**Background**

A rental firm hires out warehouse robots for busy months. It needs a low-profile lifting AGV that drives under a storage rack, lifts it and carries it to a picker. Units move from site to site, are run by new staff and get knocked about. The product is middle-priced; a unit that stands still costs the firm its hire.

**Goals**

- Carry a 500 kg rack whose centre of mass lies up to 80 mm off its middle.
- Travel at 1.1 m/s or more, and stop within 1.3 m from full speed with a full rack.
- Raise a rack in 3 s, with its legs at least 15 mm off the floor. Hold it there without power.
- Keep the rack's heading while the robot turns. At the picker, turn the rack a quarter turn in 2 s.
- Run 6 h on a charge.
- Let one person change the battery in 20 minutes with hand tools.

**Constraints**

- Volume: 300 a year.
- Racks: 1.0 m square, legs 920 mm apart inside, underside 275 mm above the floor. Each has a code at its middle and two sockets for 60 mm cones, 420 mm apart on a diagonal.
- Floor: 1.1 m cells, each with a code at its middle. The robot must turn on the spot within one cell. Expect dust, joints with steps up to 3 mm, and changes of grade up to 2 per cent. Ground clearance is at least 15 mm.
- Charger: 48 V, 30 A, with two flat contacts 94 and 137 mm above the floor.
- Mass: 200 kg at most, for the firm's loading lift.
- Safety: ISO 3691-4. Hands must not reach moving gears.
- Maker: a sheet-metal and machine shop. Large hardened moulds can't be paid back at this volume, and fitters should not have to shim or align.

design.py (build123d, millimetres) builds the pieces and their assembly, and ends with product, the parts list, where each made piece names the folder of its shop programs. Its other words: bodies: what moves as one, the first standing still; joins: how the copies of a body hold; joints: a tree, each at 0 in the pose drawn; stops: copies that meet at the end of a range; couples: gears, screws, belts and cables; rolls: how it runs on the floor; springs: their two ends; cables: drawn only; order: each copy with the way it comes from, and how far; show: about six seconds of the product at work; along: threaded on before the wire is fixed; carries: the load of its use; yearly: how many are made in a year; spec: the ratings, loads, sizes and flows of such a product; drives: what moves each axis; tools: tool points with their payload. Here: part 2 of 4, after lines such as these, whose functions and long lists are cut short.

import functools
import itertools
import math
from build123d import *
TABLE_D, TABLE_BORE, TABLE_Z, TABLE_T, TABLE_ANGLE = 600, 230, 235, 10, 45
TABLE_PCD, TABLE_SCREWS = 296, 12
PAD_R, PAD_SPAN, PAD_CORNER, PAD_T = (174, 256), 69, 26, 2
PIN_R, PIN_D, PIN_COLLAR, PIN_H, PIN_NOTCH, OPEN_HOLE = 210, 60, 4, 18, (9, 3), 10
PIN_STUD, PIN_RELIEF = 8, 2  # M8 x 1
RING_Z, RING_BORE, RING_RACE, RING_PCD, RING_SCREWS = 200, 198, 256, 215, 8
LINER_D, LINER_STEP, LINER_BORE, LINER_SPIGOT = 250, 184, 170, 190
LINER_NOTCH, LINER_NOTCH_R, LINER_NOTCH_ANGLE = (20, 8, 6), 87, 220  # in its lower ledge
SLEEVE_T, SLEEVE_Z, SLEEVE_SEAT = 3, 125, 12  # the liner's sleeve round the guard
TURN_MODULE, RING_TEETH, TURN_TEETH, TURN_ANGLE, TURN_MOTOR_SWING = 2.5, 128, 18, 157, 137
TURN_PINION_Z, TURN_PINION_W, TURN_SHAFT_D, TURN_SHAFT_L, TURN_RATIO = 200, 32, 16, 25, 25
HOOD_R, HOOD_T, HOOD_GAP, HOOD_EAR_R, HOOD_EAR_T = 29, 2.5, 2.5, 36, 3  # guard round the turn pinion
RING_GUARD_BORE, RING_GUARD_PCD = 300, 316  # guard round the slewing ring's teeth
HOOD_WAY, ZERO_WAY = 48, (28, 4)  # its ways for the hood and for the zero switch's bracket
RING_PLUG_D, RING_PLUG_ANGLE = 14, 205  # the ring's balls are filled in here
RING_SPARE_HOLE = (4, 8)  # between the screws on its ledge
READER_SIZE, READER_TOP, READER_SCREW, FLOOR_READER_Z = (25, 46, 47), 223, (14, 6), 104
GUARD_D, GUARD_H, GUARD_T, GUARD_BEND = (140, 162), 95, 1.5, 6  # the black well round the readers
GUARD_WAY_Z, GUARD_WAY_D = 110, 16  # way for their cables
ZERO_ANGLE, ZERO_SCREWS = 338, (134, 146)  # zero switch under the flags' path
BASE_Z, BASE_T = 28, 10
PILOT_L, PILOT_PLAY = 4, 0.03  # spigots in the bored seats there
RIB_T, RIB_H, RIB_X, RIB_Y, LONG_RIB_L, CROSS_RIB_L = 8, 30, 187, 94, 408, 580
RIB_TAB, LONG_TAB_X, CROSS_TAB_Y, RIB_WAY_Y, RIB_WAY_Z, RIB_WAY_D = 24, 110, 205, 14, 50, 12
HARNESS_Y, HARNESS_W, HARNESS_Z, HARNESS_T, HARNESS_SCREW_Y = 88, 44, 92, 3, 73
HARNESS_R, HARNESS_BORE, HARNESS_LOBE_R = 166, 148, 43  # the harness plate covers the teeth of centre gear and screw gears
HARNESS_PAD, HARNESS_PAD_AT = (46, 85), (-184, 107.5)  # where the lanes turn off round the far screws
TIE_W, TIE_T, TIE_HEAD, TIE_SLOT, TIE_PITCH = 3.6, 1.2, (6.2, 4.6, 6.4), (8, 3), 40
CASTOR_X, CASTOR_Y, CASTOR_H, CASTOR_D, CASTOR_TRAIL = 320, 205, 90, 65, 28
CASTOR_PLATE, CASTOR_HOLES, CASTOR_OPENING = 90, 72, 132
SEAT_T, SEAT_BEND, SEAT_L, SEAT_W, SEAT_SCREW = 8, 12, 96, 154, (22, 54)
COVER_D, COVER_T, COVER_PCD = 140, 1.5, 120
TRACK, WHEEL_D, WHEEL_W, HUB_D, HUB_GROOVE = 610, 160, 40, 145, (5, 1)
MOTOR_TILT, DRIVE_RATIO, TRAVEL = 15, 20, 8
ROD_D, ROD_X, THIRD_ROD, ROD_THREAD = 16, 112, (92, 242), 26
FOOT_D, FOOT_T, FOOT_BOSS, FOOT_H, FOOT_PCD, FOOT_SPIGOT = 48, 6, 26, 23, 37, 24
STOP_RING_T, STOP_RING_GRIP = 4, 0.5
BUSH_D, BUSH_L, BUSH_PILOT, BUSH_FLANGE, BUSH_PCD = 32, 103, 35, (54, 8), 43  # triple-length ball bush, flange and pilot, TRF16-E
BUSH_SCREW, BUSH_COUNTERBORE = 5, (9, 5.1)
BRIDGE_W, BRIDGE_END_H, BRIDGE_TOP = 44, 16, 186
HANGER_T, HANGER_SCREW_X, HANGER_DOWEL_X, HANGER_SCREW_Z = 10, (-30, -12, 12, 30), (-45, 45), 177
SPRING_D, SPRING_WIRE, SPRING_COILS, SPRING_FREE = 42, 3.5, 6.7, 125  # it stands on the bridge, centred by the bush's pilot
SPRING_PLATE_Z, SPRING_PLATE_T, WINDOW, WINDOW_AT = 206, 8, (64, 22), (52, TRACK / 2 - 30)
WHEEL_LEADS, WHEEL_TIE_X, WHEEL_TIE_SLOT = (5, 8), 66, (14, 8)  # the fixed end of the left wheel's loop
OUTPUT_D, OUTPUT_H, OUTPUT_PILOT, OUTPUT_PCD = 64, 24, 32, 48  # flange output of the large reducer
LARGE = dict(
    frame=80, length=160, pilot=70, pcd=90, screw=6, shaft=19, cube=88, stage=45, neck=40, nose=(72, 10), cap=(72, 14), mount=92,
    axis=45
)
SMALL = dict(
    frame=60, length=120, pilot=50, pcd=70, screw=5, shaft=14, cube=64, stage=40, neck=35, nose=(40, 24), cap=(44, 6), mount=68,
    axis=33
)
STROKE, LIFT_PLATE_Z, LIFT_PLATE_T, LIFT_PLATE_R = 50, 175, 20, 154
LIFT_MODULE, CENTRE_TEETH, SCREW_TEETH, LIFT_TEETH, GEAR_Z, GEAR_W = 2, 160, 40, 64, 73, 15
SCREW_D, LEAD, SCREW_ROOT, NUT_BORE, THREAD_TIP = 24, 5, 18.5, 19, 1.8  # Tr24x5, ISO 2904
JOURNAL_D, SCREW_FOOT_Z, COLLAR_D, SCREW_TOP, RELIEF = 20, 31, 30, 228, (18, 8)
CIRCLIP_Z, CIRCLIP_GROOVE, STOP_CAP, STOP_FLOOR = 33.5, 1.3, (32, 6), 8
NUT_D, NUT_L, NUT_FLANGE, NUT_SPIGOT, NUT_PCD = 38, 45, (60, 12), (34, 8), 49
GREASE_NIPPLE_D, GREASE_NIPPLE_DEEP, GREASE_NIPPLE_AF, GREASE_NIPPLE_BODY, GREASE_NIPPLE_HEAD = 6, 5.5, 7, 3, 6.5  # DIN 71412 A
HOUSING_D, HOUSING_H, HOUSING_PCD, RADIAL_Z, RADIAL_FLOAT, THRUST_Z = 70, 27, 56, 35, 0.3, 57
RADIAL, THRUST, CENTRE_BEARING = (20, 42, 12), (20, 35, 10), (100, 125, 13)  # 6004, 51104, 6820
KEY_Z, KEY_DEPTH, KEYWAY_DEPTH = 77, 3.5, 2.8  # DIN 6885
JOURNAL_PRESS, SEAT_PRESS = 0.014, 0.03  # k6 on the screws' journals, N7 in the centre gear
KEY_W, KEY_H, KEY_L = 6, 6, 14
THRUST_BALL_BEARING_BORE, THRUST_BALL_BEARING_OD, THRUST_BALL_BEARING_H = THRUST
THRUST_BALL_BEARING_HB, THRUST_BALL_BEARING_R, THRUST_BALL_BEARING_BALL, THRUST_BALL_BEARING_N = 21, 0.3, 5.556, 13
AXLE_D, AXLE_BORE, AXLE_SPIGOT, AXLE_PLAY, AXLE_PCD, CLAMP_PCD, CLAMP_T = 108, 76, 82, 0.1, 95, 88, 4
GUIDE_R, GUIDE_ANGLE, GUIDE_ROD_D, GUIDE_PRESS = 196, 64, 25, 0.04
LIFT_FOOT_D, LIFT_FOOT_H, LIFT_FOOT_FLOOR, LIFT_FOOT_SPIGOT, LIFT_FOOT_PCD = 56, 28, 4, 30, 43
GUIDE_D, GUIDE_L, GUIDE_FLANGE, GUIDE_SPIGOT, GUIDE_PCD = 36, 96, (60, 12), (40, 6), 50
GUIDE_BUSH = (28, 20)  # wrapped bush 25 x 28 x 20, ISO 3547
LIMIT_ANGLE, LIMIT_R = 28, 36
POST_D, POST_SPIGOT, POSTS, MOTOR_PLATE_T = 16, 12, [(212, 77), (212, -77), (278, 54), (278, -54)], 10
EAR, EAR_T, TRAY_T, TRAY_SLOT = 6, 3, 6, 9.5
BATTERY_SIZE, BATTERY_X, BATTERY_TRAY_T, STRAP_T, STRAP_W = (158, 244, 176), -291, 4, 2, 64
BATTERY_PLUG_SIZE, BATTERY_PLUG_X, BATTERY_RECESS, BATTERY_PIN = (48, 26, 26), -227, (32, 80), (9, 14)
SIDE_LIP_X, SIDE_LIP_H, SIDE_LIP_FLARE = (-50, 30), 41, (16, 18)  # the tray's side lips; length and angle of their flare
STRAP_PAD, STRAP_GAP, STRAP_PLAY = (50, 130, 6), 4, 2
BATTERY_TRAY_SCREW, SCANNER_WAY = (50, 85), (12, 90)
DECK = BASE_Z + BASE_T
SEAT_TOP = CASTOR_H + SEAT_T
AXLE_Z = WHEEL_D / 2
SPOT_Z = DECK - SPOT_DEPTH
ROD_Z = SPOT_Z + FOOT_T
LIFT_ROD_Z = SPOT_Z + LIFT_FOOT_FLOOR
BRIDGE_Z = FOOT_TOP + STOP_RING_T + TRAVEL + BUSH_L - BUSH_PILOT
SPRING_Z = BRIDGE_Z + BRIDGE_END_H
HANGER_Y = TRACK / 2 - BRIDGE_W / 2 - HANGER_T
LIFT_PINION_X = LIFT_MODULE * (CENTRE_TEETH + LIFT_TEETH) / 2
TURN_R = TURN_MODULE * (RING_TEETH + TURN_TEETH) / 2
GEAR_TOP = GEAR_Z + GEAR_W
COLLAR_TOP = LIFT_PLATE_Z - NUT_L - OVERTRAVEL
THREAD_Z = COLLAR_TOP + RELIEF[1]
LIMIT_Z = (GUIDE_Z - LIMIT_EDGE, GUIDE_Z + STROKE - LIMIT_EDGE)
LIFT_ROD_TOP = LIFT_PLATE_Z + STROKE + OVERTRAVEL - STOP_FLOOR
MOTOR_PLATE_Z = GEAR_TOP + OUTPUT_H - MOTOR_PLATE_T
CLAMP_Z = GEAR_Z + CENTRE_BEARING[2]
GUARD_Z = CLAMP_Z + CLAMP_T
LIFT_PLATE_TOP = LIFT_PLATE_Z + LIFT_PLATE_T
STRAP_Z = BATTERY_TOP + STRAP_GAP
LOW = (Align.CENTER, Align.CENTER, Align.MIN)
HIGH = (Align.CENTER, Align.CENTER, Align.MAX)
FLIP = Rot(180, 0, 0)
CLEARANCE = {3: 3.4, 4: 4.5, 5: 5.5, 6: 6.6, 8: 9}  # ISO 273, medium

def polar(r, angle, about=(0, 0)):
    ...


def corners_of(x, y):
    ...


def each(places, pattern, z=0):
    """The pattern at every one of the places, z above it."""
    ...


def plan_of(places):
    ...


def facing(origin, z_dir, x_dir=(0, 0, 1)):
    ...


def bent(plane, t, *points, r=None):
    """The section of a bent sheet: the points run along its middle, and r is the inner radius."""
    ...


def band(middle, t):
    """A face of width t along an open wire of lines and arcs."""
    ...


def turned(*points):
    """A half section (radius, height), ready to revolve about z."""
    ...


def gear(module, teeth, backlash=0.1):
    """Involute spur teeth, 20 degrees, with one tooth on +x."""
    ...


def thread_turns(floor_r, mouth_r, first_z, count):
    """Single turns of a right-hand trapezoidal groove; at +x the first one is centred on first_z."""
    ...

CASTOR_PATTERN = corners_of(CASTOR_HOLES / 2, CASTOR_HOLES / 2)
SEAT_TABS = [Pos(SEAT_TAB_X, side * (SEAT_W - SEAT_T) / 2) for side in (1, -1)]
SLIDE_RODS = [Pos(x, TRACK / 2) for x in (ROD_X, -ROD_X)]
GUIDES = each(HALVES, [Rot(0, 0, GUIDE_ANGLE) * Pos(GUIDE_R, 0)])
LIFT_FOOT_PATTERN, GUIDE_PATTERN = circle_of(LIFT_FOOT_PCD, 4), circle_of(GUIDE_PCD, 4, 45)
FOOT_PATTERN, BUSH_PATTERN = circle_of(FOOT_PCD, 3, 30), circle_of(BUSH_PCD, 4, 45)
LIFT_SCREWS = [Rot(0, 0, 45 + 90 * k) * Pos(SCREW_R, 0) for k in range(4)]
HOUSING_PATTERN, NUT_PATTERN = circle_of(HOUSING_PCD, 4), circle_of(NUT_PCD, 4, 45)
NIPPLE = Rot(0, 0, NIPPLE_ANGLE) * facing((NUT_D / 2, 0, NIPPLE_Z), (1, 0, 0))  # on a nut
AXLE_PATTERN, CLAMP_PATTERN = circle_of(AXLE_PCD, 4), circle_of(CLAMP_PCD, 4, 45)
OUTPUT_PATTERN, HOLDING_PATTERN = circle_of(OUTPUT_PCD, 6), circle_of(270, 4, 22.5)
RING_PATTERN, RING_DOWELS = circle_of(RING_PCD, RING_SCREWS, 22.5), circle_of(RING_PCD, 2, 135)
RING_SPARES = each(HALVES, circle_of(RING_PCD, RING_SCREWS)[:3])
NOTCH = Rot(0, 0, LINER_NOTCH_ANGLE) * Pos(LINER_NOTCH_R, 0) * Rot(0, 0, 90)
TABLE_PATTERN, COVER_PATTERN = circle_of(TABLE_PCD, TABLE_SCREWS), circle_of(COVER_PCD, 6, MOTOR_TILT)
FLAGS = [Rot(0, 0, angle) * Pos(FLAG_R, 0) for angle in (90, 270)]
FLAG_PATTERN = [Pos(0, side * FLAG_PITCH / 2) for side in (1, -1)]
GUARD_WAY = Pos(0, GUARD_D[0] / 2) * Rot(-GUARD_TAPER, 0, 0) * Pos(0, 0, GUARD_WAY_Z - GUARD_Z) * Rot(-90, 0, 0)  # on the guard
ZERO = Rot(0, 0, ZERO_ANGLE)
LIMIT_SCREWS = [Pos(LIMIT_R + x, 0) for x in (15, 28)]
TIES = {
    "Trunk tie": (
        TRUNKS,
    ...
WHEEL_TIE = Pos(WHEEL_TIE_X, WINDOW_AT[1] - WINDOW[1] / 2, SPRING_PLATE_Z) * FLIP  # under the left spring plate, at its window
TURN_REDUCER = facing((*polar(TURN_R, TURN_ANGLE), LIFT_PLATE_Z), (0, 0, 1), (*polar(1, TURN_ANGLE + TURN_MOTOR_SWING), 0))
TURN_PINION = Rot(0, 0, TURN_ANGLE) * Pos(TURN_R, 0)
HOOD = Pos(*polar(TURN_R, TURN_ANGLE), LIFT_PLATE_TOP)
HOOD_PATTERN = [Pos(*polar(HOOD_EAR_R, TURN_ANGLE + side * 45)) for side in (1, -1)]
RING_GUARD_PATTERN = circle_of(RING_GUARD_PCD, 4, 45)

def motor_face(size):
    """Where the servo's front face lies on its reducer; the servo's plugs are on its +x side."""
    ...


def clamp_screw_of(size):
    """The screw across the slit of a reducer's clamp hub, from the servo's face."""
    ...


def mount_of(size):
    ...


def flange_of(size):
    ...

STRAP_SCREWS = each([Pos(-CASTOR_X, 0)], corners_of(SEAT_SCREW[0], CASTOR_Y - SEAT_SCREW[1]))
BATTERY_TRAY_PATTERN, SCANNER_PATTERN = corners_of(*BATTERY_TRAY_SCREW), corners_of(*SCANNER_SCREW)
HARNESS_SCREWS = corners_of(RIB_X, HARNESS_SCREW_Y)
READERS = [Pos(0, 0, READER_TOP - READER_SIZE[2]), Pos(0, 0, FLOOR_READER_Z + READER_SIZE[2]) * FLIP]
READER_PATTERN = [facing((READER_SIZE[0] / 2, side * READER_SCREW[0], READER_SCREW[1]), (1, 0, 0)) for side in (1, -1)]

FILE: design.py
def rib_outline(length, tab_at):
    """A rib on its edge, with ramped ends and two tabs that locate it in the base plate."""
    with BuildSketch() as rib:
        end = length / 2
        Polygon((-end, 0), (end, 0), (end, RIB_H - 10), (end - 10, RIB_H), (10 - end, RIB_H), (-end, RIB_H - 10), align=None)
        with Locations((tab_at, 0), (-tab_at, 0)):
            Rectangle(RIB_TAB, BASE_T - 2, align=(Align.CENTER, Align.MAX))
    return rib.sketch


def make_long_rib():
    with BuildPart() as rib:
        with BuildSketch():
            add(rib_outline(LONG_RIB_L, LONG_TAB_X))
            with Locations((RIB_X, RIB_H / 2), (-RIB_X, RIB_H / 2)):  # half-lap joints
                Rectangle(RIB_T + 0.4, RIB_H, align=(Align.CENTER, Align.MIN), mode=Mode.SUBTRACT)
        extrude(amount=RIB_T)
    return rib.part


def make_cross_rib():
    with BuildPart() as rib:
        with BuildSketch():
            add(rib_outline(CROSS_RIB_L, CROSS_TAB_Y))
            with Locations((HARNESS_Y, 0), (-HARNESS_Y, 0)):  # lugs that carry the harness plate over the gears
                Rectangle(HARNESS_W, HARNESS_Z - DECK, align=(Align.CENTER, Align.MIN))
            with Locations((RIB_Y, 0), (-RIB_Y, 0)):
                Rectangle(RIB_T + 0.4, RIB_H / 2, align=(Align.CENTER, Align.MIN), mode=Mode.SUBTRACT)
            with Locations((RIB_WAY_Y, RIB_WAY_Z - DECK), (-RIB_WAY_Y, RIB_WAY_Z - DECK)):  # battery leads
                Circle(RIB_WAY_D / 2, mode=Mode.SUBTRACT)
        extrude(amount=RIB_T)
        with Locations([facing((side * HARNESS_SCREW_Y, HARNESS_Z - DECK, RIB_T / 2), (0, 1, 0)) for side in (1, -1)]):
            Hole(4 / 2, 12)
    return rib.part


def make_castor_seat():
    """A channel over the castor; its legs run on as gussets to the cross rib."""
    leg, reach, gusset = (SEAT_W - SEAT_T) / 2, RIB_X + RIB_T / 2 - CASTOR_X, CASTOR_H - SEAT_BEND - 4
    with BuildPart() as seat:
        section = bent(
            Plane.YZ, SEAT_T, (leg, DECK), (leg, SEAT_TOP - SEAT_T / 2), (-leg, SEAT_TOP - SEAT_T / 2), (-leg, DECK), r=SEAT_BEND
        )
        extrude(section, amount=SEAT_L / 2, both=True)
        with BuildSketch(Plane.XZ.offset(leg), Plane.XZ.offset(-leg)):
            Polygon((reach, DECK), (0, DECK), (0, gusset), (-SEAT_L / 2, gusset), (reach, DECK + RIB_H - 4), align=None)
        extrude(amount=SEAT_T / 2, both=True)
        with Locations(each([Pos()], SEAT_TABS, DECK)):
            Box(RIB_TAB, SEAT_T, BASE_T - 2, align=HIGH)
        with Locations(each([Pos()], CASTOR_PATTERN, SEAT_TOP)):
            Hole(8 / 2, SEAT_T)
        with Locations(each([Pos()], corners_of(*SEAT_SCREW), SEAT_TOP)):
            Hole(5 / 2, SEAT_T)
    return seat.part


def lipped(half, height, flare=None):
    """The section of the battery's tray between two lips that are `half` from its middle; flare: length and angle of a lead-in."""
    t, r = BATTERY_TRAY_T, 1.5 * BATTERY_TRAY_T
    with BuildLine() as middle:
        floor = Line((r - half, t / 2), (half - r, t / 2))
        lip = [JernArc(floor @ 1, floor % 1, r, 90)]
        lip.append(Line(lip[-1] @ 1, (half, height)))
        if flare:
            lip.append(JernArc(lip[-1] @ 1, lip[-1] % 1, r, -flare[1]))
            lip.append(PolarLine(lip[-1] @ 1, flare[0], 90 - flare[1]))
        mirror(lip, about=Plane.YZ)
    return band(middle.wire(), t)


def make_battery_tray():
    """Its flared side lips bring the battery within 0.5 of its place well before the plug's pins meet it.
    Countersunk screws centre it on holes that are tapped with the plug's, after welding."""
    t, lip = BATTERY_TRAY_T, 24
    end, side = (size / 2 + t / 2 + 0.5 for size in BATTERY_SIZE[:2])
    with BuildPart() as tray:
        extrude(Plane.XZ * lipped(end, lip), amount=BATTERY_SIZE[1] / 2 - 16, both=True)
        section = Plane.YZ.offset(SIDE_LIP_X[0]) * lipped(side, SIDE_LIP_H, SIDE_LIP_FLARE)
        extrude(section, amount=SIDE_LIP_X[1] - SIDE_LIP_X[0])
        with Locations((end, 0, 0)):  # way for the battery's plug and its leads
            Box(2 * (BATTERY_RECESS[0] + t), BATTERY_RECESS[1], lip, align=LOW, mode=Mode.SUBTRACT)
        with Locations((-end, 0, 0)):  # and for the scanner
            Box(2 * SCANNER_WAY[0], SCANNER_WAY[1], lip, align=LOW, mode=Mode.SUBTRACT)
        with Locations(each([Pos()], BATTERY_TRAY_PATTERN, t)):
            CounterSinkHole(CLEARANCE[4] / 2, 1.12 * 4, counter_sink_angle=90)
    return tray.part


def make_battery_strap():
    side, foot = BATTERY_SIZE[1] / 2 + STRAP_T / 2 + STRAP_PLAY, CASTOR_Y - SEAT_SCREW[1] + 7
    low, high = SEAT_TOP + STRAP_T / 2, STRAP_Z + STRAP_T / 2
    with BuildPart() as strap:
        section = bent(
            Plane.YZ.offset(-CASTOR_X), STRAP_T, (foot, low), (side, low), (side, high), (-side, high), (-side, low), (-foot, low)
        )
        extrude(section, amount=STRAP_W / 2, both=True)
        with BuildSketch(Plane.XY.offset(SEAT_TOP)):
            with Locations(STRAP_SCREWS):
                SlotOverall(TRAY_SLOT, CLEARANCE[5], rotation=90)
        extrude(amount=STRAP_T, mode=Mode.SUBTRACT)
    return strap.part


def make_strap_pad():
    """Drawn at its free thickness; the strap squeezes it onto the battery by a third."""
    with BuildPart() as pad:
        Box(*STRAP_PAD, align=HIGH)
    return pad.part


def make_castor_plate():
    with BuildPart() as plate:
        with BuildSketch():
            RectangleRounded(CASTOR_PLATE, CASTOR_PLATE, 8)
            with Locations(CASTOR_PATTERN):
                Circle(CLEARANCE[8] / 2, mode=Mode.SUBTRACT)
        extrude(amount=-6)
        Cylinder(35, 14, align=HIGH)  # upper race
        Cylinder(10, 20, align=HIGH)  # king pin
    return plate.part


def make_castor_fork():
    axle = CASTOR_D / 2 - CASTOR_H
    with BuildPart() as fork:
        with Locations((0, 0, -14)):
            Cylinder(37, 7, align=HIGH)
            Hole(10.03, 6.05)
        with BuildSketch(Plane.XZ.offset(23.5), Plane.XZ.offset(-23.5)):
            Polygon((25, -21), (-26, -21), (-CASTOR_TRAIL - 12, axle), (-CASTOR_TRAIL + 9, axle - 8), align=None)
            with Locations((-CASTOR_TRAIL, axle)):
                Circle(12.5)
        extrude(amount=2.5, both=True)
        with BuildSketch(Plane.XZ):
            with Locations((-CASTOR_TRAIL, axle)):
                Circle(6)
        extrude(amount=30, both=True)
    return fork.part


def make_castor_wheel():
    """Twin wheels, which scrub less than half as hard as one wide wheel."""
    with BuildPart() as wheel:
        with Locations((0, 0, 11), (0, 0, -11)):
            Cylinder(CASTOR_D / 2, 18)
        fillet(wheel.edges().filter_by(GeomType.CIRCLE), 3)
        Cylinder(11, 41.8)
        Hole(6.03)
    return wheel.part


# ---------------------------------------------------------------- Servo motors and reducers


def servo(size):
    """Front face on z = 0, body below; the corners are fluted for the flange screws."""
    frame, length = size["frame"], size["length"]
    flute = frame - size["pcd"] / math.sqrt(2) + 2 * size["screw"] + 1
    with BuildPart() as motor:
        with BuildSketch():
            RectangleRounded(frame, frame, 5)
        extrude(amount=-8)
        with BuildSketch(Plane.XY.offset(-8)):
            Rectangle(frame, frame)
            with Locations(corners_of(frame / 2, frame / 2)):
                RectangleRounded(flute, flute, size["screw"], mode=Mode.SUBTRACT)
        extrude(amount=30 - length)
        Cylinder(frame / 2 - 3, length, align=HIGH)  # encoder cap
        Cylinder(size["pilot"] / 2, 3, align=LOW)
        for y in (10, -10):  # power and encoder plugs
            with Locations((frame / 2, y, 42 - length)):
                Box(14, 16, 22, align=(Align.MIN, Align.CENTER, Align.CENTER))
        with Locations(flange_of(size)):
            Hole(CLEARANCE[size["screw"]] / 2, 8)
        with Locations((0, 0, -20)):
            Cylinder(frame / 4 + 0.5, length / 2, align=HIGH, mode=Mode.SUBTRACT)
        Hole(size["shaft"] / 2 + 0.03, length - 35)
    return motor.part


def rotor(size):
    with BuildPart() as shaft:
        Cylinder(size["shaft"] / 2, size["neck"] - 5, align=LOW)
        Cylinder(size["shaft"] / 2, size["length"] - 36, align=HIGH)
        with Locations((0, 0, -20.1)):
            Cylinder(size["frame"] / 4, size["length"] / 2 - 0.2, align=HIGH)
    return shaft.part


def reducer(size):
    """Mounting face on z = 0, case below, servo flange toward +x."""
    cube, face = size["cube"], motor_face(size)
    with BuildPart() as case:
        with BuildSketch():
            RectangleRounded(cube, cube, cube / 8)
        extrude(amount=-cube)
        chamfer(case.edges().group_by(Axis.Z)[0], 3)
        Cylinder(size["nose"][0] / 2 - 0.02, size["nose"][1], align=LOW)
        Cylinder(size["cap"][0] / 2, cube + size["cap"][1], align=HIGH)  # the output's rear bearing
        chamfer(case.edges().group_by(Axis.Z)[0], 2)
        with Locations(face * Pos(0, 0, size["neck"])):
            Cylinder(size["frame"] / 2 - 1, size["stage"] + 8, align=LOW)  # the planetary stage's ring gear
        with BuildSketch(Plane(face)):
            RectangleRounded(size["frame"], size["frame"], 5)
        extrude(amount=16)
        with Locations(face):
            Cylinder(size["pilot"] / 2 + 1, size["neck"] + 8, align=LOW)
            Cylinder(size["pilot"] / 2 + 0.02, 4, align=LOW, mode=Mode.SUBTRACT)
            Cylinder(size["shaft"] / 2 + 10.03, size["neck"] + 0.1, align=LOW, mode=Mode.SUBTRACT)
            Cylinder(size["shaft"] / 2 + 0.03, size["neck"] + size["stage"] + cube / 2, align=LOW, mode=Mode.SUBTRACT)
        with Locations(face * clamp_screw_of(size)):
            Cylinder(4, cube, align=LOW, mode=Mode.SUBTRACT)  # the key's way to the clamp screw
        Hole(cube / 6 + 0.03, cube - 10)
        with Locations((0, 0, -14)):
            Cylinder(cube / 3 + 0.5, 12, align=HIGH, mode=Mode.SUBTRACT)
        with Locations(mount_of(size)):
            Hole(size["screw"] / 2, 16)
        with Locations(each([face], flange_of(size))):
            Hole(size["screw"] / 2, 16)
    return case.part


def reducer_input(size):
    """The slit hub that clamps the servo's shaft, and the shaft of the first stage."""
    r = size["shaft"] / 2
    with BuildPart() as hub:
        with Locations((0, 0, 5)):
            Cylinder(r + 10, size["neck"] - 5, align=LOW)
            Cylinder(r, size["neck"] + size["stage"] + size["cube"] / 3 - 6, align=LOW)
        Hole(r, size["neck"] - 3)
        Box(2 * r + 20, 1.5, size["neck"] - 3, align=(Align.MIN, Align.CENTER, Align.MIN), mode=Mode.SUBTRACT)
        with Locations(clamp_screw_of(size)):
            Cylinder(3.75, 20, align=LOW, mode=Mode.SUBTRACT)
            Cylinder(CLEARANCE[4] / 2, 3, align=HIGH, mode=Mode.SUBTRACT)
            Hole(4 / 2, 20)
    return hub.part


def output_shaft(size):
    cube = size["cube"]
    with BuildPart() as shaft:
        Cylinder(cube / 6, cube - 11, align=HIGH)
        Cylinder(cube / 6, size["nose"][1] + 1, align=LOW)
        with Locations((0, 0, -14.1)):
            Cylinder(cube / 3, 11.8, align=HIGH)
    return shaft.part


def make_large_servo():
    return servo(LARGE)


def make_large_rotor():
    return rotor(LARGE)


def make_large_reducer():
    return reducer(LARGE)


def make_large_input():
    return reducer_input(LARGE)


def make_large_output():
    with BuildPart() as output:
        add(output_shaft(LARGE))
        with Locations((0, 0, OUTPUT_H)):
            Cylinder(OUTPUT_D / 2, OUTPUT_H - LARGE["nose"][1] - 0.5, align=HIGH)
            Cylinder(OUTPUT_PILOT / 2 - 0.02, 5, align=LOW)
            with Locations(OUTPUT_PATTERN):
                Hole(8 / 2, 13.5)
    return output.part


def make_small_servo():
    return servo(SMALL)


def make_small_rotor():
    return rotor(SMALL)


def make_small_reducer():
    return reducer(SMALL)


def make_small_input():
    return reducer_input(SMALL)


def make_small_output():
    seat = TURN_PINION_Z - LIFT_PLATE_Z
    end = seat + TURN_SHAFT_L - 0.5
    with BuildPart() as output:
        add(output_shaft(SMALL))
        Cylinder(SMALL["cube"] / 6, seat, align=LOW)
        Cylinder(TURN_SHAFT_D / 2 - 0.02, end, align=LOW)
        chamfer(output.edges().sort_by(Axis.Z)[-1], 0.6)
        with BuildSketch(Plane.YZ.offset(TURN_SHAFT_D / 2 - 3)):  # its 5 x 5 key, DIN 6885, drawn as one with it
            with Locations((0, (seat + end) / 2)):
                SlotOverall(22, 4.94, rotation=90)
        extrude(amount=5)
        with Locations((0, 0, end)):
            Hole(6 / 2, 14)
    return output.part


# ---------------------------------------------------------------- Drive modules


def hub_grooves():
    """Where each of the two grooves that key the tread begins and ends."""
    return [(z - HUB_GROOVE[0] / 2, z + HUB_GROOVE[0] / 2) for z in (WHEEL_W / 4, 3 * WHEEL_W / 4)]


def make_wheel_hub():
    """Its inner side lies on z = 0, and is hollowed to clear the reducer's screws. The rim is knurled between its grooves."""
    rim, seat, pilot = HUB_D / 2, HANGER_Y + OUTPUT_H - (TRACK - WHEEL_W) / 2, OUTPUT_PILOT / 2
    with BuildPart() as hub:
        revolve(
            turned(
                (rim - 8, 0), (rim, 0), (rim, WHEEL_W), (pilot + 1, WHEEL_W), (pilot, WHEEL_W - 1), (pilot, seat + 1),
                (pilot + 1, seat), (rim - 8, seat)
            )
        )
        for a, b in hub_grooves():
            revolve(turned((rim - HUB_GROOVE[1], a), (rim, a), (rim, b), (rim - HUB_GROOVE[1], b)), mode=Mode.SUBTRACT)
        with Locations(each([Pos()], OUTPUT_PATTERN, WHEEL_W)):
            CounterBoreHole(CLEARANCE[8] / 2, 7, 9)
        with Locations(each([Pos()], COVER_PATTERN, WHEEL_W)):
            Hole(4 / 2, 12)
    return hub.part


def make_wheel_cover():
    with BuildPart() as cover:
        with BuildSketch():
            Circle(COVER_D / 2)
            with Locations(COVER_PATTERN):
                Circle(CLEARANCE[4] / 2, mode=Mode.SUBTRACT)
        extrude(amount=COVER_T)
    return cover.part


def make_tread():
    """Polyurethane, moulded onto the hub; the running face has a slight crown."""
    with BuildPart() as tread:
        with BuildSketch(Plane.XZ):
            with BuildLine():
                Polyline(
                    (AXLE_Z - 2.5, 0), (HUB_D / 2, 0), (HUB_D / 2, WHEEL_W), (AXLE_Z - 2.5, WHEEL_W), (AXLE_Z - 0.5, WHEEL_W - 2)
                )
                ThreePointArc((AXLE_Z - 0.5, WHEEL_W - 2), (AXLE_Z, WHEEL_W / 2), (AXLE_Z - 0.5, 2))
                Line((AXLE_Z - 0.5, 2), (AXLE_Z - 2.5, 0))
            make_face()
        revolve()
        for a, b in hub_grooves():
            revolve(turned((HUB_D / 2 - HUB_GROOVE[1], a), (HUB_D / 2, a), (HUB_D / 2, b), (HUB_D / 2 - HUB_GROOVE[1], b)))
    return tread.part


def bridge_outline():
    """The arch over the wheel, seen from the side"""
    end, step, arch = ROD_X + BUSH_FLANGE[0] / 2, BRIDGE_Z + BRIDGE_END_H, WHEEL_D + 8
    half = [(38, arch), (72, BRIDGE_Z), (end, BRIDGE_Z), (end, step), (ROD_X - BUSH_FLANGE[0] / 2, step), (55, BRIDGE_TOP)]
    with BuildSketch() as side:
        Polygon(*half, *((-x, z) for x, z in reversed(half)), align=None)
        fillet(side.vertices().filter_by(lambda v: abs(v.X) < ROD_X), 12)
    return side.sketch


def make_bridge():
    ends = [Pos(x, 0, BRIDGE_Z + BRIDGE_END_H) for x in (ROD_X, -ROD_X)]
    with BuildPart() as bridge:
        extrude(Plane.XZ * bridge_outline(), amount=BRIDGE_W / 2, both=True)
        with Locations(ends):
            Hole(BUSH_D / 2, BRIDGE_END_H)  # the bushes' pilots
            with Locations(BUSH_PATTERN):
                Hole(BUSH_SCREW / 2, BRIDGE_END_H)
        with Locations((0, 0, BRIDGE_TOP)):
            Hole(6 / 2, 20)
        with Locations([facing((x, -BRIDGE_W / 2, HANGER_SCREW_Z), (0, -1, 0)) for x in HANGER_SCREW_X]):
            Hole(6 / 2, 19)
        with Locations([facing((x, -BRIDGE_W / 2, HANGER_SCREW_Z), (0, -1, 0)) for x in HANGER_DOWEL_X]):
            Hole(5 / 2, 13)
    return bridge.part


def make_hanger():
    """Carries the reducer under the bridge; the wheel's axis is its origin"""
    half, top = LARGE["mount"] / 2 + 8, BRIDGE_TOP - AXLE_Z
    with BuildPart() as hanger:
        with BuildSketch() as plate:
            Rectangle(2 * half, top, align=(Align.CENTER, Align.MIN))
            fillet(plate.vertices().group_by(Axis.Y)[-1], 6)
            Circle(half)
            with Locations((0, half + 14)):
                SlotOverall(70, 22, mode=Mode.SUBTRACT)
        extrude(amount=HANGER_T)
        Hole(LARGE["nose"][0] / 2)
        with Locations(each([Rot(0, 0, MOTOR_TILT)], mount_of(LARGE)) + [Pos(x, HANGER_SCREW_Z - AXLE_Z) for x in HANGER_SCREW_X]):
            Hole(CLEARANCE[6] / 2)
        with Locations([(x, HANGER_SCREW_Z - AXLE_Z) for x in HANGER_DOWEL_X]):  # two dowels take the wheel's pull and torque
            Hole(5 / 2)
    return hanger.part


def foot_section(spigot, outside, bore, floor):
    """Half section of a rod's foot that stands on z = 0: spigot, the points `outside`, the rod's seat and a countersink."""
    s, r, hole, head, top = (spigot - PILOT_PLAY) / 2, bore / 2, CLEARANCE[8] / 2, 1.12 * 8, outside[-1][1]
    return turned(
        (head, -PILOT_L), (s - 0.6, -PILOT_L), (s, 0.6 - PILOT_L), (s, 0), *outside, (r + 0.6, top), (r, top - 0.6), (r, floor),
        (hole, floor), (hole, head - hole - PILOT_L)
    )


def make_rod_foot():
    """A countersunk screw from below draws the rod onto the floor of its seat."""
    r, boss = FOOT_D / 2, FOOT_BOSS / 2
    with BuildPart() as foot:
        revolve(foot_section(FOOT_SPIGOT, [(r, 0), (r, FOOT_T), (boss, FOOT_T), (boss, FOOT_H)], ROD_D, FOOT_T))
        with Locations(FOOT_PATTERN):
            Hole(CLEARANCE[5] / 2)
    return foot.part


def rod(d, length):
    """Ground h6 shafting with a hardened skin, tapped in its soft core at both ends"""
    r = d / 2
    with BuildPart() as shaft:
        revolve(turned((0, 0), (r - 0.6, 0), (r, 1), (r, length - 1), (r - 0.6, length), (0, length)))
        with Locations(FLIP, Pos(0, 0, length)):
            Hole(8 / 2, ROD_THREAD)
    return shaft.part


def make_drive_rod():
    return rod(ROD_D, SPRING_PLATE_Z - ROD_Z)


def make_linear_bush():
    """The flange's seat lies on z = 0, with the pilot above it and the sleeve below. A standard ball bush lies in each end, so
    that the two take the wheel's torque as a pair of radial loads."""
    with BuildPart() as bush:
        with Locations((0, 0, BUSH_PILOT)):
            Cylinder((BUSH_D - PILOT_PLAY) / 2, BUSH_L, align=HIGH)
        chamfer(bush.edges().filter_by(GeomType.CIRCLE), 0.6)
        Cylinder(BUSH_FLANGE[0] / 2, BUSH_FLANGE[1], align=HIGH)
        Hole(ROD_D / 2 + 0.02)
        with Locations(each([FLIP], BUSH_PATTERN, BUSH_FLANGE[1])):
            CounterBoreHole(CLEARANCE[BUSH_SCREW] / 2, BUSH_COUNTERBORE[0] / 2, BUSH_COUNTERBORE[1], BUSH_FLANGE[1])
    return bush.part


def tube(outer, bore, length):
    with BuildPart() as ring:
        Cylinder(outer / 2, length, align=LOW)
        Hole(bore / 2)
    return ring.part


def make_stop_ring():
    """Ends the wheel's drop when the robot is lifted; it is stretched over its rod and stays on the foot."""
    return tube(FOOT_BOSS, ROD_D - STOP_RING_GRIP, STOP_RING_T)


def make_spring():
    return tube(SPRING_D, SPRING_D - 2 * SPRING_WIRE, SPRING_PLATE_Z - SPRING_Z)


def make_buffer():
    with BuildPart() as buffer:
        Cylinder(10, SPRING_PLATE_Z - TRAVEL - BRIDGE_TOP, align=LOW)
        fillet(buffer.edges().sort_by(Axis.Z)[-1], 2)
        Cylinder(6 / 2, 12, align=HIGH)
    return buffer.part


def make_spring_plate():
    rods = [*plan_of(SLIDE_RODS), THIRD_ROD]
    with BuildPart() as plate:
        with BuildSketch():
            Polygon(rods[0], rods[1], (20, THIRD_ROD[1] + 8), rods[2], align=None)
            offset(amount=SPRING_D / 2 + 2)
            with Locations(WINDOW_AT):
                SlotOverall(*WINDOW, mode=Mode.SUBTRACT)
            with Locations((WHEEL_TIE_X, WHEEL_TIE.position.Y - sum(WHEEL_LEADS) - WHEEL_TIE_SLOT[1] / 2)):
                SlotOverall(*WHEEL_TIE_SLOT, mode=Mode.SUBTRACT)
            with Locations(rods):
                Circle(CLEARANCE[8] / 2, mode=Mode.SUBTRACT)
        extrude(amount=SPRING_PLATE_T)
    return plate.part

# ---------------------------------------------------------------- Lift


def make_lift_screw():
    """Heights are those in the robot. From below: circlip groove, journal, collar, relief and thread.
    The nut lands on the collar at the end of the overtravel, so that an overrun loads neither bearing nor circlip."""
    j, c, r, relief = (JOURNAL_D + JOURNAL_PRESS) / 2, COLLAR_D / 2, SCREW_D / 2, RELIEF[0] / 2
    groove = JOURNAL_D / 2 - 0.5
    with BuildPart() as screw:
        revolve(
            turned(
                (0, THREAD_Z - 1), (relief, THREAD_Z - 1), (relief, THREAD_Z), (r, THREAD_Z), (r, SCREW_TOP - 3),
                (r - 3, SCREW_TOP), (0, SCREW_TOP)
            )
        )
        for turn in thread_turns(SCREW_ROOT / 2, r + 0.5, THREAD_Z - LEAD, (SCREW_TOP - THREAD_Z) // LEAD + 3):
            add(turn, mode=Mode.SUBTRACT, clean=False)
        lower = [
            (0, SCREW_FOOT_Z), (j - 0.6, SCREW_FOOT_Z), (j, SCREW_FOOT_Z + 1), (j, CIRCLIP_Z), (groove, CIRCLIP_Z),
            (groove, CIRCLIP_Z + CIRCLIP_GROOVE), (j, CIRCLIP_Z + CIRCLIP_GROOVE), (j, GEAR_TOP)
        ]
        upper = [(c, GEAR_TOP), (c, COLLAR_TOP), (relief, COLLAR_TOP), (relief, THREAD_Z - 1), (0, THREAD_Z - 1)]
        revolve(turned(*lower, *upper), clean=False)
        with BuildSketch(Plane.YZ.offset(JOURNAL_D / 2 - KEY_DEPTH)):
            with Locations((0, KEY_Z)):
                SlotOverall(KEY_L, KEY_W, rotation=90)
        extrude(amount=KEY_H, mode=Mode.SUBTRACT, clean=False)
    return screw.part


def make_lift_nut():
    """The flange's seat lies on z = 0. The grease nipple's hole opens into the thread."""
    bore, body, flange, spigot = NUT_BORE / 2, NUT_D / 2, NUT_FLANGE[0] / 2, NUT_SPIGOT[0] / 2 - 0.05
    top, first = NUT_SPIGOT[1], (THREAD_Z + LEAD / 2 - LIFT_PLATE_Z) % LEAD - NUT_L - 2 * LEAD
    with BuildPart() as nut:
        outside = [
            (body, -NUT_L), (body, -NUT_FLANGE[1]), (flange, -NUT_FLANGE[1]), (flange, 0), (spigot, 0), (spigot, top - 1),
            (spigot - 1, top)
        ]
        revolve(turned((bore, -NUT_L), *outside, (bore, top)))
        with Locations(NUT_PATTERN):
            Hole(6 / 2, NUT_FLANGE[1])
        with Locations(NIPPLE):
            Hole(GREASE_NIPPLE_D / 2, body - bore + 1)
        for turn in thread_turns(SCREW_D / 2 + 0.25, bore - 0.5, first, (NUT_L + top) // LEAD + 4):
            add(turn, mode=Mode.SUBTRACT, clean=False)
    return nut.part


def make_grease_nipple():
    """The hexagon stands on z = 0."""
    bead = GREASE_NIPPLE_HEAD / 2
    head = turned((0, 0), (3, 0), (2.45, 1.4), (2.45, 2.8), (bead, 3.8), (bead, 4.9), (1.6, 7.5), (0, 7.5))
    with BuildPart() as nipple:
        Cylinder(GREASE_NIPPLE_D / 2, GREASE_NIPPLE_DEEP, align=HIGH)
        chamfer(nipple.edges().group_by(Axis.Z)[0], 0.6)
        with BuildSketch():
            RegularPolygon(GREASE_NIPPLE_AF / 2, 6, major_radius=False, rotation=30)
        extrude(amount=GREASE_NIPPLE_BODY)
        revolve(Pos(0, 0, GREASE_NIPPLE_BODY) * head)
        with Locations((0, 0, GREASE_NIPPLE_BODY + 7.5)):
            Cylinder(1, 1, mode=Mode.SUBTRACT)
            with Locations((0, 0, -0.9)):
                Sphere(0.9)  # the ball that closes it
        with Locations((0, 0, GREASE_NIPPLE_BODY)):
            Cylinder(1.25, GREASE_NIPPLE_DEEP + GREASE_NIPPLE_BODY, align=HIGH, mode=Mode.SUBTRACT)
    return nipple.part


def make_bearing_housing():
    """The radial bearing goes in from below and centres the screw; the thrust bearing lies on top, with room round it."""
    r, radial, thrust = HOUSING_D / 2, RADIAL[1] / 2, THRUST[1] / 2 + 0.5
    shoulder, floor = RADIAL_Z + RADIAL[2] - SPOT_Z, THRUST_Z - SPOT_Z
    with BuildPart() as housing:
        lower = [(11.5, shoulder + 2), (radial - 2.5, shoulder + 2), (radial - 2.5, shoulder), (radial, shoulder), (radial, 0.6)]
        outside = [(radial + 0.6, 0), (r, 0), (r, HOUSING_H - 1), (r - 1, HOUSING_H)]
        upper = [(thrust + 0.6, HOUSING_H), (thrust, HOUSING_H - 0.6), (thrust, floor), (11.5, floor)]
        revolve(turned(*lower, *outside, *upper))
        with Locations(each([FLIP], HOUSING_PATTERN)):  # screwed from below, so that it comes out with its screw and gear
            Hole(6 / 2, 14)
    return housing.part


def bearing_ring(size, outer):
    bore, outside, width = size
    depth = (outside - bore) / 3.15
    return tube(outside, bore + depth + 0.06, width) if outer else tube(bore + depth, bore, width)


def make_radial_inner():
    return bearing_ring(RADIAL, False)


def make_radial_outer():
    return bearing_ring(RADIAL, True)


def make_centre_inner():
    return bearing_ring(CENTRE_BEARING, False)


def make_centre_outer():
    return bearing_ring(CENTRE_BEARING, True)


def thrust_ball_bearing_helper(bore, outside):
    with BuildPart() as washer:
        Cylinder(
            outside / 2, (THRUST_BALL_BEARING_H - 0.55 * THRUST_BALL_BEARING_BALL) / 2,
            align=(Align.CENTER, Align.CENTER, Align.MIN)
        )
        Cylinder(bore / 2, THRUST_BALL_BEARING_H, mode=Mode.SUBTRACT)
        fillet(washer.edges().filter_by(GeomType.CIRCLE).group_by(Axis.Z)[0], THRUST_BALL_BEARING_R)
        with Locations((0, 0, THRUST_BALL_BEARING_H / 2 + 0.02 * THRUST_BALL_BEARING_BALL - 0.02)):
            # The groove that the balls run in
            Torus((THRUST_BALL_BEARING_BORE + THRUST_BALL_BEARING_OD) / 4, 0.52 * THRUST_BALL_BEARING_BALL, mode=Mode.SUBTRACT)
    return washer.part


def make_thrust_ball_bearing_housing_washer():
    return thrust_ball_bearing_helper(THRUST_BALL_BEARING_HB, THRUST_BALL_BEARING_OD)


def make_thrust_ball_bearing_balls():
    with BuildPart() as balls:
        # The cage
        Cylinder(
            (THRUST_BALL_BEARING_BORE + THRUST_BALL_BEARING_OD) / 4 + 0.58 * THRUST_BALL_BEARING_BALL,
            0.35 * THRUST_BALL_BEARING_BALL
        )
        Cylinder(
            (THRUST_BALL_BEARING_BORE + THRUST_BALL_BEARING_OD) / 4 - 0.58 * THRUST_BALL_BEARING_BALL, THRUST_BALL_BEARING_H,
            mode=Mode.SUBTRACT
        )
        with PolarLocations((THRUST_BALL_BEARING_BORE + THRUST_BALL_BEARING_OD) / 4, THRUST_BALL_BEARING_N):
            Sphere(THRUST_BALL_BEARING_BALL / 2)
    return Pos(0, 0, THRUST_BALL_BEARING_H / 2) * balls.part


def make_thrust_ball_bearing_shaft_washer():
    return Location((0, 0, THRUST_BALL_BEARING_H), (180, 0, 0)) * thrust_ball_bearing_helper(
        THRUST_BALL_BEARING_BORE, THRUST_BALL_BEARING_OD - 0.2
    )


def make_circlip():
    """DIN 471, 20 x 1.2"""
    inner = JOURNAL_D / 2 - 0.5
    with BuildPart() as clip:
        with BuildSketch():
            with Locations((0, 0.5)):
                Circle(inner + 2.1)
            with Locations((0, -inner)):
                RectangleRounded(11.6, 7, 1)
            Circle(inner, mode=Mode.SUBTRACT)
            Rectangle(3.6, JOURNAL_D, align=(Align.CENTER, Align.MAX), mode=Mode.SUBTRACT)
            with Locations((3.8, -inner - 1.4), (-3.8, -inner - 1.4)):
                Circle(1, mode=Mode.SUBTRACT)
        extrude(amount=1.2)
    return clip.part


def make_key():
    with BuildPart() as key:
        with BuildSketch():
            SlotOverall(KEY_L, KEY_W)
        extrude(amount=KEY_H)
        chamfer(key.edges().filter_by(Plane.XY), 0.3)
    return key.part


def make_screw_gear():
    """The teeth stand on z = 0; the boss below them bears on the thrust bearing."""
    boss, bore = GEAR_Z - THRUST_Z - THRUST[2], JOURNAL_D / 2
    with BuildPart() as wheel:
        extrude(gear(LIFT_MODULE, SCREW_TEETH), amount=GEAR_W)
        Cylinder(THRUST[1] / 2 - 0.5, boss, align=HIGH)
        with Locations((0, 0, GEAR_W)):
            CounterSinkHole(bore, bore + 0.8, counter_sink_angle=90)
        Box(bore + KEYWAY_DEPTH, KEY_W, 3 * GEAR_W, align=(Align.MIN, Align.CENTER, Align.CENTER), mode=Mode.SUBTRACT)
    return wheel.part


def centre_gear_windows():
    with BuildSketch() as windows:
        with PolarLocations(108, 8):
            Circle(30)
    return windows.sketch


def make_centre_gear():
    """Ties the four screws together, and leaves the middle free for the floor reader."""
    with BuildPart() as wheel:
        extrude(gear(LIFT_MODULE, CENTRE_TEETH), amount=GEAR_W)
        extrude(centre_gear_windows(), amount=GEAR_W, mode=Mode.SUBTRACT)
        Hole(CENTRE_BEARING[1] / 2 - 3)
        Hole((CENTRE_BEARING[1] - SEAT_PRESS) / 2, CENTRE_BEARING[2])
        with Locations(HOLDING_PATTERN):  # the blank is bolted down by these, on mill and hobber
            Hole(8.5 / 2)
    return wheel.part


def make_lift_pinion():
    """Bolts to the reducer's flange like a wheel; the seat lies on z = 0."""
    with BuildPart() as pinion:
        extrude(gear(LIFT_MODULE, LIFT_TEETH), amount=GEAR_W)
        with Locations(FLIP):
            CounterSinkHole(OUTPUT_PILOT / 2, OUTPUT_PILOT / 2 + 0.6, counter_sink_angle=90)
        with Locations(each([Pos()], OUTPUT_PATTERN, GEAR_W)):
            CounterBoreHole(CLEARANCE[8] / 2, 7.5, 6)
    return pinion.part


def make_hollow_axle():
    """Stands on its faced spot at z = 0. Its top lies a little under the bearing's, so that the clamp ring bites."""
    r, bore, spigot, seat = AXLE_D / 2, AXLE_BORE / 2, (AXLE_SPIGOT - AXLE_PLAY) / 2, CENTRE_BEARING[0] / 2
    shoulder, top = GEAR_Z - SPOT_Z, CLAMP_Z - SPOT_Z - 0.3
    with BuildPart() as axle:
        revolve(
            turned(
                (bore, -PILOT_L), (spigot - 0.6, -PILOT_L), (spigot, 0.6 - PILOT_L), (spigot, 0), (r, 0), (r, shoulder),
                (seat, shoulder), (seat, top - 1), (seat - 0.6, top), (bore, top)
            )
        )
        with Locations(each([FLIP], AXLE_PATTERN)):
            Hole(5 / 2, 14)
        with Locations(each([Pos()], CLAMP_PATTERN, top)):
            Hole(4 / 2, 16)
    return axle.part


def make_clamp_ring():
    with BuildPart() as ring:
        add(tube(AXLE_D - 1, AXLE_BORE - 2, CLAMP_T))
        with Locations(CLAMP_PATTERN):
            Hole(CLEARANCE[4] / 2)
    return ring.part


def make_reader_bracket():
    """Holds both readers back to back on the turning axis."""
    t, floor, back = CLAMP_T, GUARD_Z + GUARD_T, -READER_SIZE[0] / 2 - CLAMP_T / 2
    with BuildPart() as bracket:
        section = bent(Plane.XZ, t, (back - 26, floor + t / 2), (back, floor + t / 2), (back, READER_TOP - 30))
        extrude(section, amount=CLAMP_PCD / 2 - 3, both=True)
        for side in (Align.MIN, Align.MAX):
            with Locations((back, READER_SIZE[1] / 2 * (1 if side == Align.MIN else -1), floor + 22)):
                Box(t, 40, 200, align=(Align.CENTER, side, Align.MIN), mode=Mode.SUBTRACT)
        with Locations(each(CLAMP_PATTERN[1:3], [Pos()], floor)):
            Hole(CLEARANCE[4] / 2, t + 1)
        with Locations(each(READERS, READER_PATTERN)):
            Hole(3 / 2, READER_SIZE[0] + t)
    return bracket.part


def make_motor_post():
    """Its spigots in base plate and motor plate set the lift pinion's centre distance."""
    r, s, length = POST_D / 2, (POST_SPIGOT - PILOT_PLAY) / 2, MOTOR_PLATE_Z - SPOT_Z
    end = [(0, -PILOT_L), (s - 0.5, -PILOT_L), (s, 0.5 - PILOT_L), (s, 0), (r, 0)]
    with BuildPart() as post:
        revolve(turned(*end, *((x, length - z) for x, z in reversed(end))))
        with Locations(Pos(0, 0, -PILOT_L) * FLIP, Pos(0, 0, length + PILOT_L)):
            Hole(8 / 2, 19)
    return post.part


def make_motor_plate():
    """The lift pinion's axis is its origin."""
    side, posts = LARGE["cube"] + 6, [(x - LIFT_PINION_X, y) for x, y in POSTS]
    with BuildPart() as plate:
        with BuildSketch() as blank:
            RectangleRounded(side, side, 12)
            for post in posts:
                SlotCenterPoint((post[0] * 0.7, post[1] * 0.7), post, 24)
            arm_root = lambda v: abs(max(abs(v.X), abs(v.Y)) - side / 2) < 0.01 and min(abs(v.X), abs(v.Y)) < 30
            fillet(blank.vertices().filter_by(arm_root), 4)
        extrude(amount=MOTOR_PLATE_T)
        Hole(LARGE["nose"][0] / 2)
        with Locations(mount_of(LARGE)):
            Hole(CLEARANCE[6] / 2)
        with Locations([Pos(*at) * FLIP for at in posts]):
            CounterBoreHole(CLEARANCE[8] / 2, POST_SPIGOT / 2, PILOT_L + 0.5)
    return plate.part


def make_lift_rod():
    return rod(GUIDE_ROD_D, LIFT_ROD_TOP - LIFT_ROD_Z)


def make_lift_foot():
    """The lift rod is pressed into it and drawn onto the floor of its seat; it is screwed to the base plate from below."""
    r = LIFT_FOOT_D / 2
    outside = [(r, 0), (r, LIFT_FOOT_H - 1), (r - 1, LIFT_FOOT_H)]
    with BuildPart() as foot:
        revolve(foot_section(LIFT_FOOT_SPIGOT, outside, GUIDE_ROD_D - GUIDE_PRESS, LIFT_FOOT_FLOOR))
        with Locations(each([FLIP], LIFT_FOOT_PATTERN)):
            Hole(6 / 2, 14)
    return foot.part


def make_guide_sleeve():
    """Hangs from the lift plate on z = 0, with a bush at each end. The stop cap enters its spigot and meets the floor there."""
    r, bore, flange = GUIDE_D / 2, GUIDE_BUSH[0] / 2, GUIDE_FLANGE[0] / 2
    spigot, room, top = (GUIDE_SPIGOT[0] - PILOT_PLAY) / 2, STOP_CAP[0] / 2 + 1, GUIDE_SPIGOT[1]
    with BuildPart() as sleeve:
        outside = [
            (r, -GUIDE_L), (r, -GUIDE_FLANGE[1]), (flange, -GUIDE_FLANGE[1]), (flange, 0), (spigot, 0), (spigot, top - 0.6),
            (spigot - 0.6, top)
        ]
        inside = [
            (room, top), (room, -STOP_FLOOR), (bore + 0.4, -STOP_FLOOR), (bore, -STOP_FLOOR - 0.4), (bore, 0.4 - GUIDE_L),
            (bore + 0.4, -GUIDE_L)
        ]
        revolve(turned(*outside, *inside))
        with Locations(GUIDE_PATTERN):
            Hole(CLEARANCE[5] / 2)
    return sleeve.part


def make_guide_bush():
    """Steel-backed and lined with PTFE, so it runs dry; drawn as fitted."""
    return tube(GUIDE_BUSH[0], GUIDE_ROD_D + 0.06, GUIDE_BUSH[1])


def make_stop_cap():
    """Ends the stroke on top of a guide rod, should the limit switch fail."""
    with BuildPart() as cap:
        Cylinder(STOP_CAP[0] / 2, STOP_CAP[1], align=LOW)
        with Locations((0, 0, STOP_CAP[1])):
            CounterSinkHole(CLEARANCE[8] / 2, 1.12 * 8, counter_sink_angle=90)
    return cap.part


def lift_plate_outline():
    lobes = (
        [(place, NUT_FLANGE[0] + 12) for place in LIFT_SCREWS] + [(place, GUIDE_FLANGE[0] + 6) for place in GUIDES]
        + [(TURN_PINION, SMALL["mount"] + 14)]
    )
    with BuildSketch() as plan:
        Circle(LIFT_PLATE_R)
        for place, width in lobes:
            tip = plan_of([place])[0]
            SlotCenterPoint((tip[0] / 2, tip[1] / 2), tip, width)
        for guide, screw in zip(plan_of(GUIDES), plan_of(LIFT_SCREWS[::2])):  # webs between neighbouring lobes
            SlotCenterPoint(((guide[0] + screw[0]) / 2, (guide[1] + screw[1]) / 2), guide, 44)
    return plan.sketch


def lift_plate_seats():
    return {
        "the nuts": (LIFT_SCREWS, NUT_SPIGOT[0]), "the guide sleeves": (GUIDES, GUIDE_SPIGOT[0]),
        "the turn reducer": ([TURN_PINION], SMALL["nose"][0]), "the liner": ([Pos()], LINER_SPIGOT),
    }


def make_lift_plate():
    with BuildPart() as plate:
        extrude(lift_plate_outline(), amount=LIFT_PLATE_T)
        for places, d in lift_plate_seats().values():
            with Locations(places):
                Hole(d / 2)
        holes = {
            CLEARANCE[6]: each(LIFT_SCREWS, NUT_PATTERN),
            CLEARANCE[5]: each([TURN_REDUCER], mount_of(SMALL)),
            6: RING_PATTERN + RING_DOWELS,
            5: [ZERO * Pos(r, 0) for r in ZERO_SCREWS] + each(GUIDES, GUIDE_PATTERN),
            4: each([HOOD], HOOD_PATTERN) + RING_GUARD_PATTERN,
        }
        for d, places in holes.items():
            with Locations(plan_of(places)):
                Hole(d / 2)
    return plate.part


def make_limit_bracket():
    """Stands by a lift guide, whose axis is its origin, so that both switches watch the sleeve's lower end. Each has a round
    hole, so that there is nothing to set. At the stops the sleeve covers 9 of the lower one's 12, and none of the upper one."""
    t, way = 3, 12.5
    with BuildPart() as bracket:
        section = bent(
            Plane.XZ, t, (LIMIT_R + 36, DECK + t / 2), (LIMIT_R + t / 2, DECK + t / 2),
            (LIMIT_R + t / 2, LIMIT_Z[1] + 13)
        )
        extrude(section, amount=12, both=True)
        with BuildSketch(Plane.YZ.offset(LIMIT_R)):
            with Locations([(0, z) for z in LIMIT_Z]):
                Circle(way / 2)
        extrude(amount=t, mode=Mode.SUBTRACT)
        with Locations(each(LIMIT_SCREWS, [Pos()], DECK)):
            Hole(CLEARANCE[5] / 2, 4)
    return bracket.part


def make_harness_plate():
    """Covers the teeth of centre gear and screw gears, so that no lead can sag into them, and carries the cables in two lanes."""
    with BuildPart() as plate:
        with BuildSketch():
            Circle(HARNESS_R)
            with Locations((0, HARNESS_Y), (0, -HARNESS_Y)):
                RectangleRounded(2 * RIB_X + 18, HARNESS_W + 2, 5)
            with Locations([(HARNESS_PAD_AT[0], side * HARNESS_PAD_AT[1]) for side in (1, -1)]):
                RectangleRounded(*HARNESS_PAD, 5)
            with Locations(LIFT_SCREWS):
                Circle(HARNESS_LOBE_R)
                Circle(NUT_FLANGE[0] / 2 + 1.5, mode=Mode.SUBTRACT)  # the nuts and the lift pinion pass here as they are fitted
            with Locations((LIFT_PINION_X, 0)):
                Circle(LIFT_MODULE * (LIFT_TEETH + 4) / 2, mode=Mode.SUBTRACT)
            Circle(HARNESS_BORE / 2, mode=Mode.SUBTRACT)
            with Locations(HARNESS_SCREWS):
                Circle(CLEARANCE[4] / 2, mode=Mode.SUBTRACT)
            for bundle, places in TIES.values():
                with Locations(each(places, [Pos(0, -TIE_SLOT[1] / 2), Pos(0, sum(bundle) + TIE_SLOT[1] / 2)])):
                    SlotOverall(*TIE_SLOT, mode=Mode.SUBTRACT)
        extrude(amount=HARNESS_T)
    return plate.part


# ---------------------------------------------------------------- Turntable


def make_slewing_inner():
    height = TABLE_Z - RING_Z - 1
    with BuildPart() as ring:
        revolve(
            turned(
                (RING_BORE / 2, 0), (RING_RACE / 2, 0), (RING_RACE / 2, height), (RING_BORE / 2 + 1, height),
                (RING_BORE / 2, height - 1)
            )
        )
        with Locations((0, 0, height / 2 + 2)):
            Torus(RING_RACE / 2, 7)  # the row of balls
        with Locations(each([Pos()], RING_PATTERN, height)):
            CounterBoreHole(CLEARANCE[6] / 2, 5.5, 6.5)
        with Locations(RING_DOWELS):
            Hole(6 / 2)
        with Locations(each([Pos()], RING_SPARES, height)):
            Hole(RING_SPARE_HOLE[0] / 2, RING_SPARE_HOLE[1])
        with Locations(Rot(0, 0, RING_PLUG_ANGLE) * facing((RING_BORE / 2, 0, height / 2 + 2), (-1, 0, 0))):
            Cylinder(RING_PLUG_D / 2, 2, mode=Mode.SUBTRACT)  # the filling plug lies a little deep
    return ring.part


def make_slewing_outer():
    """It meets the pinion with a gap between two teeth"""
    height, phase = TABLE_Z - RING_Z, TURN_ANGLE - TABLE_ANGLE + 180 / RING_TEETH
    with BuildPart() as ring:
        extrude(Pos(0, 0, 6) * Rot(0, 0, phase) * gear(TURN_MODULE, RING_TEETH), amount=height - 10)
        with Locations((0, 0, 4)):
            Cylinder(TABLE_PCD / 2 + 7, height - 4, align=LOW)
        Hole(RING_RACE / 2 + 0.05)
        with Locations((0, 0, (height - 1) / 2 + 2)):
            Torus(RING_RACE / 2, 7.2, mode=Mode.SUBTRACT)
        with Locations(each([Pos()], TABLE_PATTERN, height)):
            Hole(5 / 2, 15)
    return ring.part


def make_bore_liner():
    """Clamped under the slewing ring, which it lifts clear of the plate; it shades the readers."""
    flange, spigot, step, bore = LINER_D / 2, LINER_SPIGOT / 2 - 0.05, LINER_STEP / 2, LINER_BORE / 2
    top, seat, floor = RING_Z - LIFT_PLATE_TOP, bore + SLEEVE_T + 0.1, SLEEVE_SEAT - LIFT_PLATE_T
    with BuildPart() as liner:
        revolve(
            turned(
                (bore, floor), (seat, floor), (seat, 1 - LIFT_PLATE_T), (seat + 1, -LIFT_PLATE_T), (spigot - 1, -LIFT_PLATE_T),
                (spigot, 1 - LIFT_PLATE_T), (spigot, 0), (flange, 0), (flange, top), (step, top), (step, 0), (bore, 0)
            )
        )
        with Locations(RING_PATTERN + RING_DOWELS):
            Hole(CLEARANCE[6] / 2)
        with BuildSketch():
            with Locations(NOTCH):
                SlotOverall(*LINER_NOTCH[:2])
        extrude(amount=-LINER_NOTCH[2], mode=Mode.SUBTRACT)
    return liner.part


def make_bore_sleeve():
    """Bonded into the liner; at full lift it still reaches 10 below the guard's rim"""
    return tube(LINER_BORE + 2 * SLEEVE_T, LINER_BORE, LIFT_PLATE_Z + SLEEVE_SEAT - SLEEVE_Z)


def make_bore_guard():
    """A cup that keeps hands, dirt and stray light in the bore away from the gears; the liner's sleeve slides over its rim."""
    r, rim = GUARD_D[0] / 2, GUARD_D[1] / 2
    with BuildPart() as guard:
        revolve(
            bent(
                Plane.XZ, GUARD_T, (AXLE_BORE / 2 - 1, GUARD_T / 2), (r - GUARD_T / 2, GUARD_T / 2), (rim - GUARD_T / 2, GUARD_H),
                r=GUARD_BEND
            )
        )
        with Locations(CLAMP_PATTERN):
            Hole(CLEARANCE[4] / 2, 2 * GUARD_T)
        with Locations(GUARD_WAY):  # the readers' cables
            Hole(GUARD_WAY_D / 2, 2 * GUARD_T)
    return guard.part


def make_turn_pinion():
    """Keyed to the small reducer's shaft; its screw and washer lie in the counterbore"""
    bore = TURN_SHAFT_D / 2
    with BuildPart() as pinion:
        extrude(gear(TURN_MODULE, TURN_TEETH), amount=TURN_PINION_W)
        with Locations((0, 0, TURN_PINION_W)):
            CounterBoreHole(bore, 11, TURN_PINION_W - TURN_SHAFT_L)
        with Locations(FLIP):
            CounterSinkHole(bore, bore + 0.5, counter_sink_angle=90)
        Box(bore + 2.3, 5, TURN_PINION_W, align=(Align.MIN, Align.CENTER, Align.MIN), mode=Mode.SUBTRACT)
    return pinion.part


def make_pinion_hood():
    """Stands round the turn pinion and shuts both nips of the mesh, which rises into the open gap with the lift"""
    with BuildPart() as hood:
        with BuildSketch():
            for ear in plan_of(HOOD_PATTERN):
                SlotCenterPoint((ear[0] / 2, ear[1] / 2), ear, 11)
        extrude(amount=HOOD_EAR_T)
        Cylinder(HOOD_R, TURN_PINION_Z + TURN_PINION_W - LIFT_PLATE_TOP, align=LOW)
        Hole(HOOD_R - HOOD_T)
        with Locations(polar(-TURN_R, TURN_ANGLE)):
            Hole(TURN_MODULE * (RING_TEETH + 2) / 2 + HOOD_GAP)
        with Locations(HOOD_PATTERN):
            Hole(CLEARANCE[4] / 2)
    return hood.part


def make_ring_guard():
    """Keeps hands off the slewing ring's teeth when the table is up; the hood fills the gap in it. Its screws lie under the teeth."""
    r, height = TURN_MODULE * (RING_TEETH + 2) / 2 + HOOD_GAP + GUARD_T / 2, TURN_PINION_Z + TURN_PINION_W - LIFT_PLATE_TOP
    with BuildPart() as guard:
        revolve(bent(Plane.XZ, GUARD_T, (RING_GUARD_BORE / 2, GUARD_T / 2), (r, GUARD_T / 2), (r, height)))
        with Locations(Rot(0, 0, TURN_ANGLE) * Pos(r, 0)):
            Box(40, HOOD_WAY, 3 * height, mode=Mode.SUBTRACT)
        with Locations(ZERO * Pos(r, 0)):
            Box(40, ZERO_WAY[0], 2 * ZERO_WAY[1], mode=Mode.SUBTRACT)
        with Locations(RING_GUARD_PATTERN):
            Hole(CLEARANCE[4] / 2, 2 * GUARD_T)
    return guard.part


def make_top_plate():
    """The pins are screwed into it; a quarter turn from each, an open hole lies by the two screws of a flag."""
    with BuildPart() as plate:
        add(tube(TABLE_D, TABLE_BORE, TABLE_T))
        chamfer(plate.edges().group_by(Axis.Z)[-1], 1)
        with Locations((0, 0, TABLE_T)):
            with Locations(TABLE_PATTERN):
                CounterSinkHole(CLEARANCE[5] / 2, 1.12 * 5, counter_sink_angle=90)
            with Locations(each(FLAGS, FLAG_PATTERN)):
                CounterSinkHole(CLEARANCE[8] / 2, 14.5 / 2, counter_sink_angle=90)
            with PolarLocations(PIN_R, 2):
                Hole(PIN_STUD / 2)
            with PolarLocations(PIN_R, 2, 90):
                Hole(OPEN_HOLE / 2)
    return plate.part


def make_pad():
    with BuildPart() as pad:
        with BuildSketch() as arc:
            Polygon((0, 0), polar(2 * PAD_R[1], -PAD_SPAN / 2), polar(2 * PAD_R[1], PAD_SPAN / 2), align=None)
            Circle(PAD_R[1], mode=Mode.INTERSECT)
            Circle(PAD_R[0], mode=Mode.SUBTRACT)
            fillet(arc.vertices().filter_by(lambda v: abs(v.Y) > 1), PAD_CORNER)
        extrude(amount=PAD_T)
    return pad.part
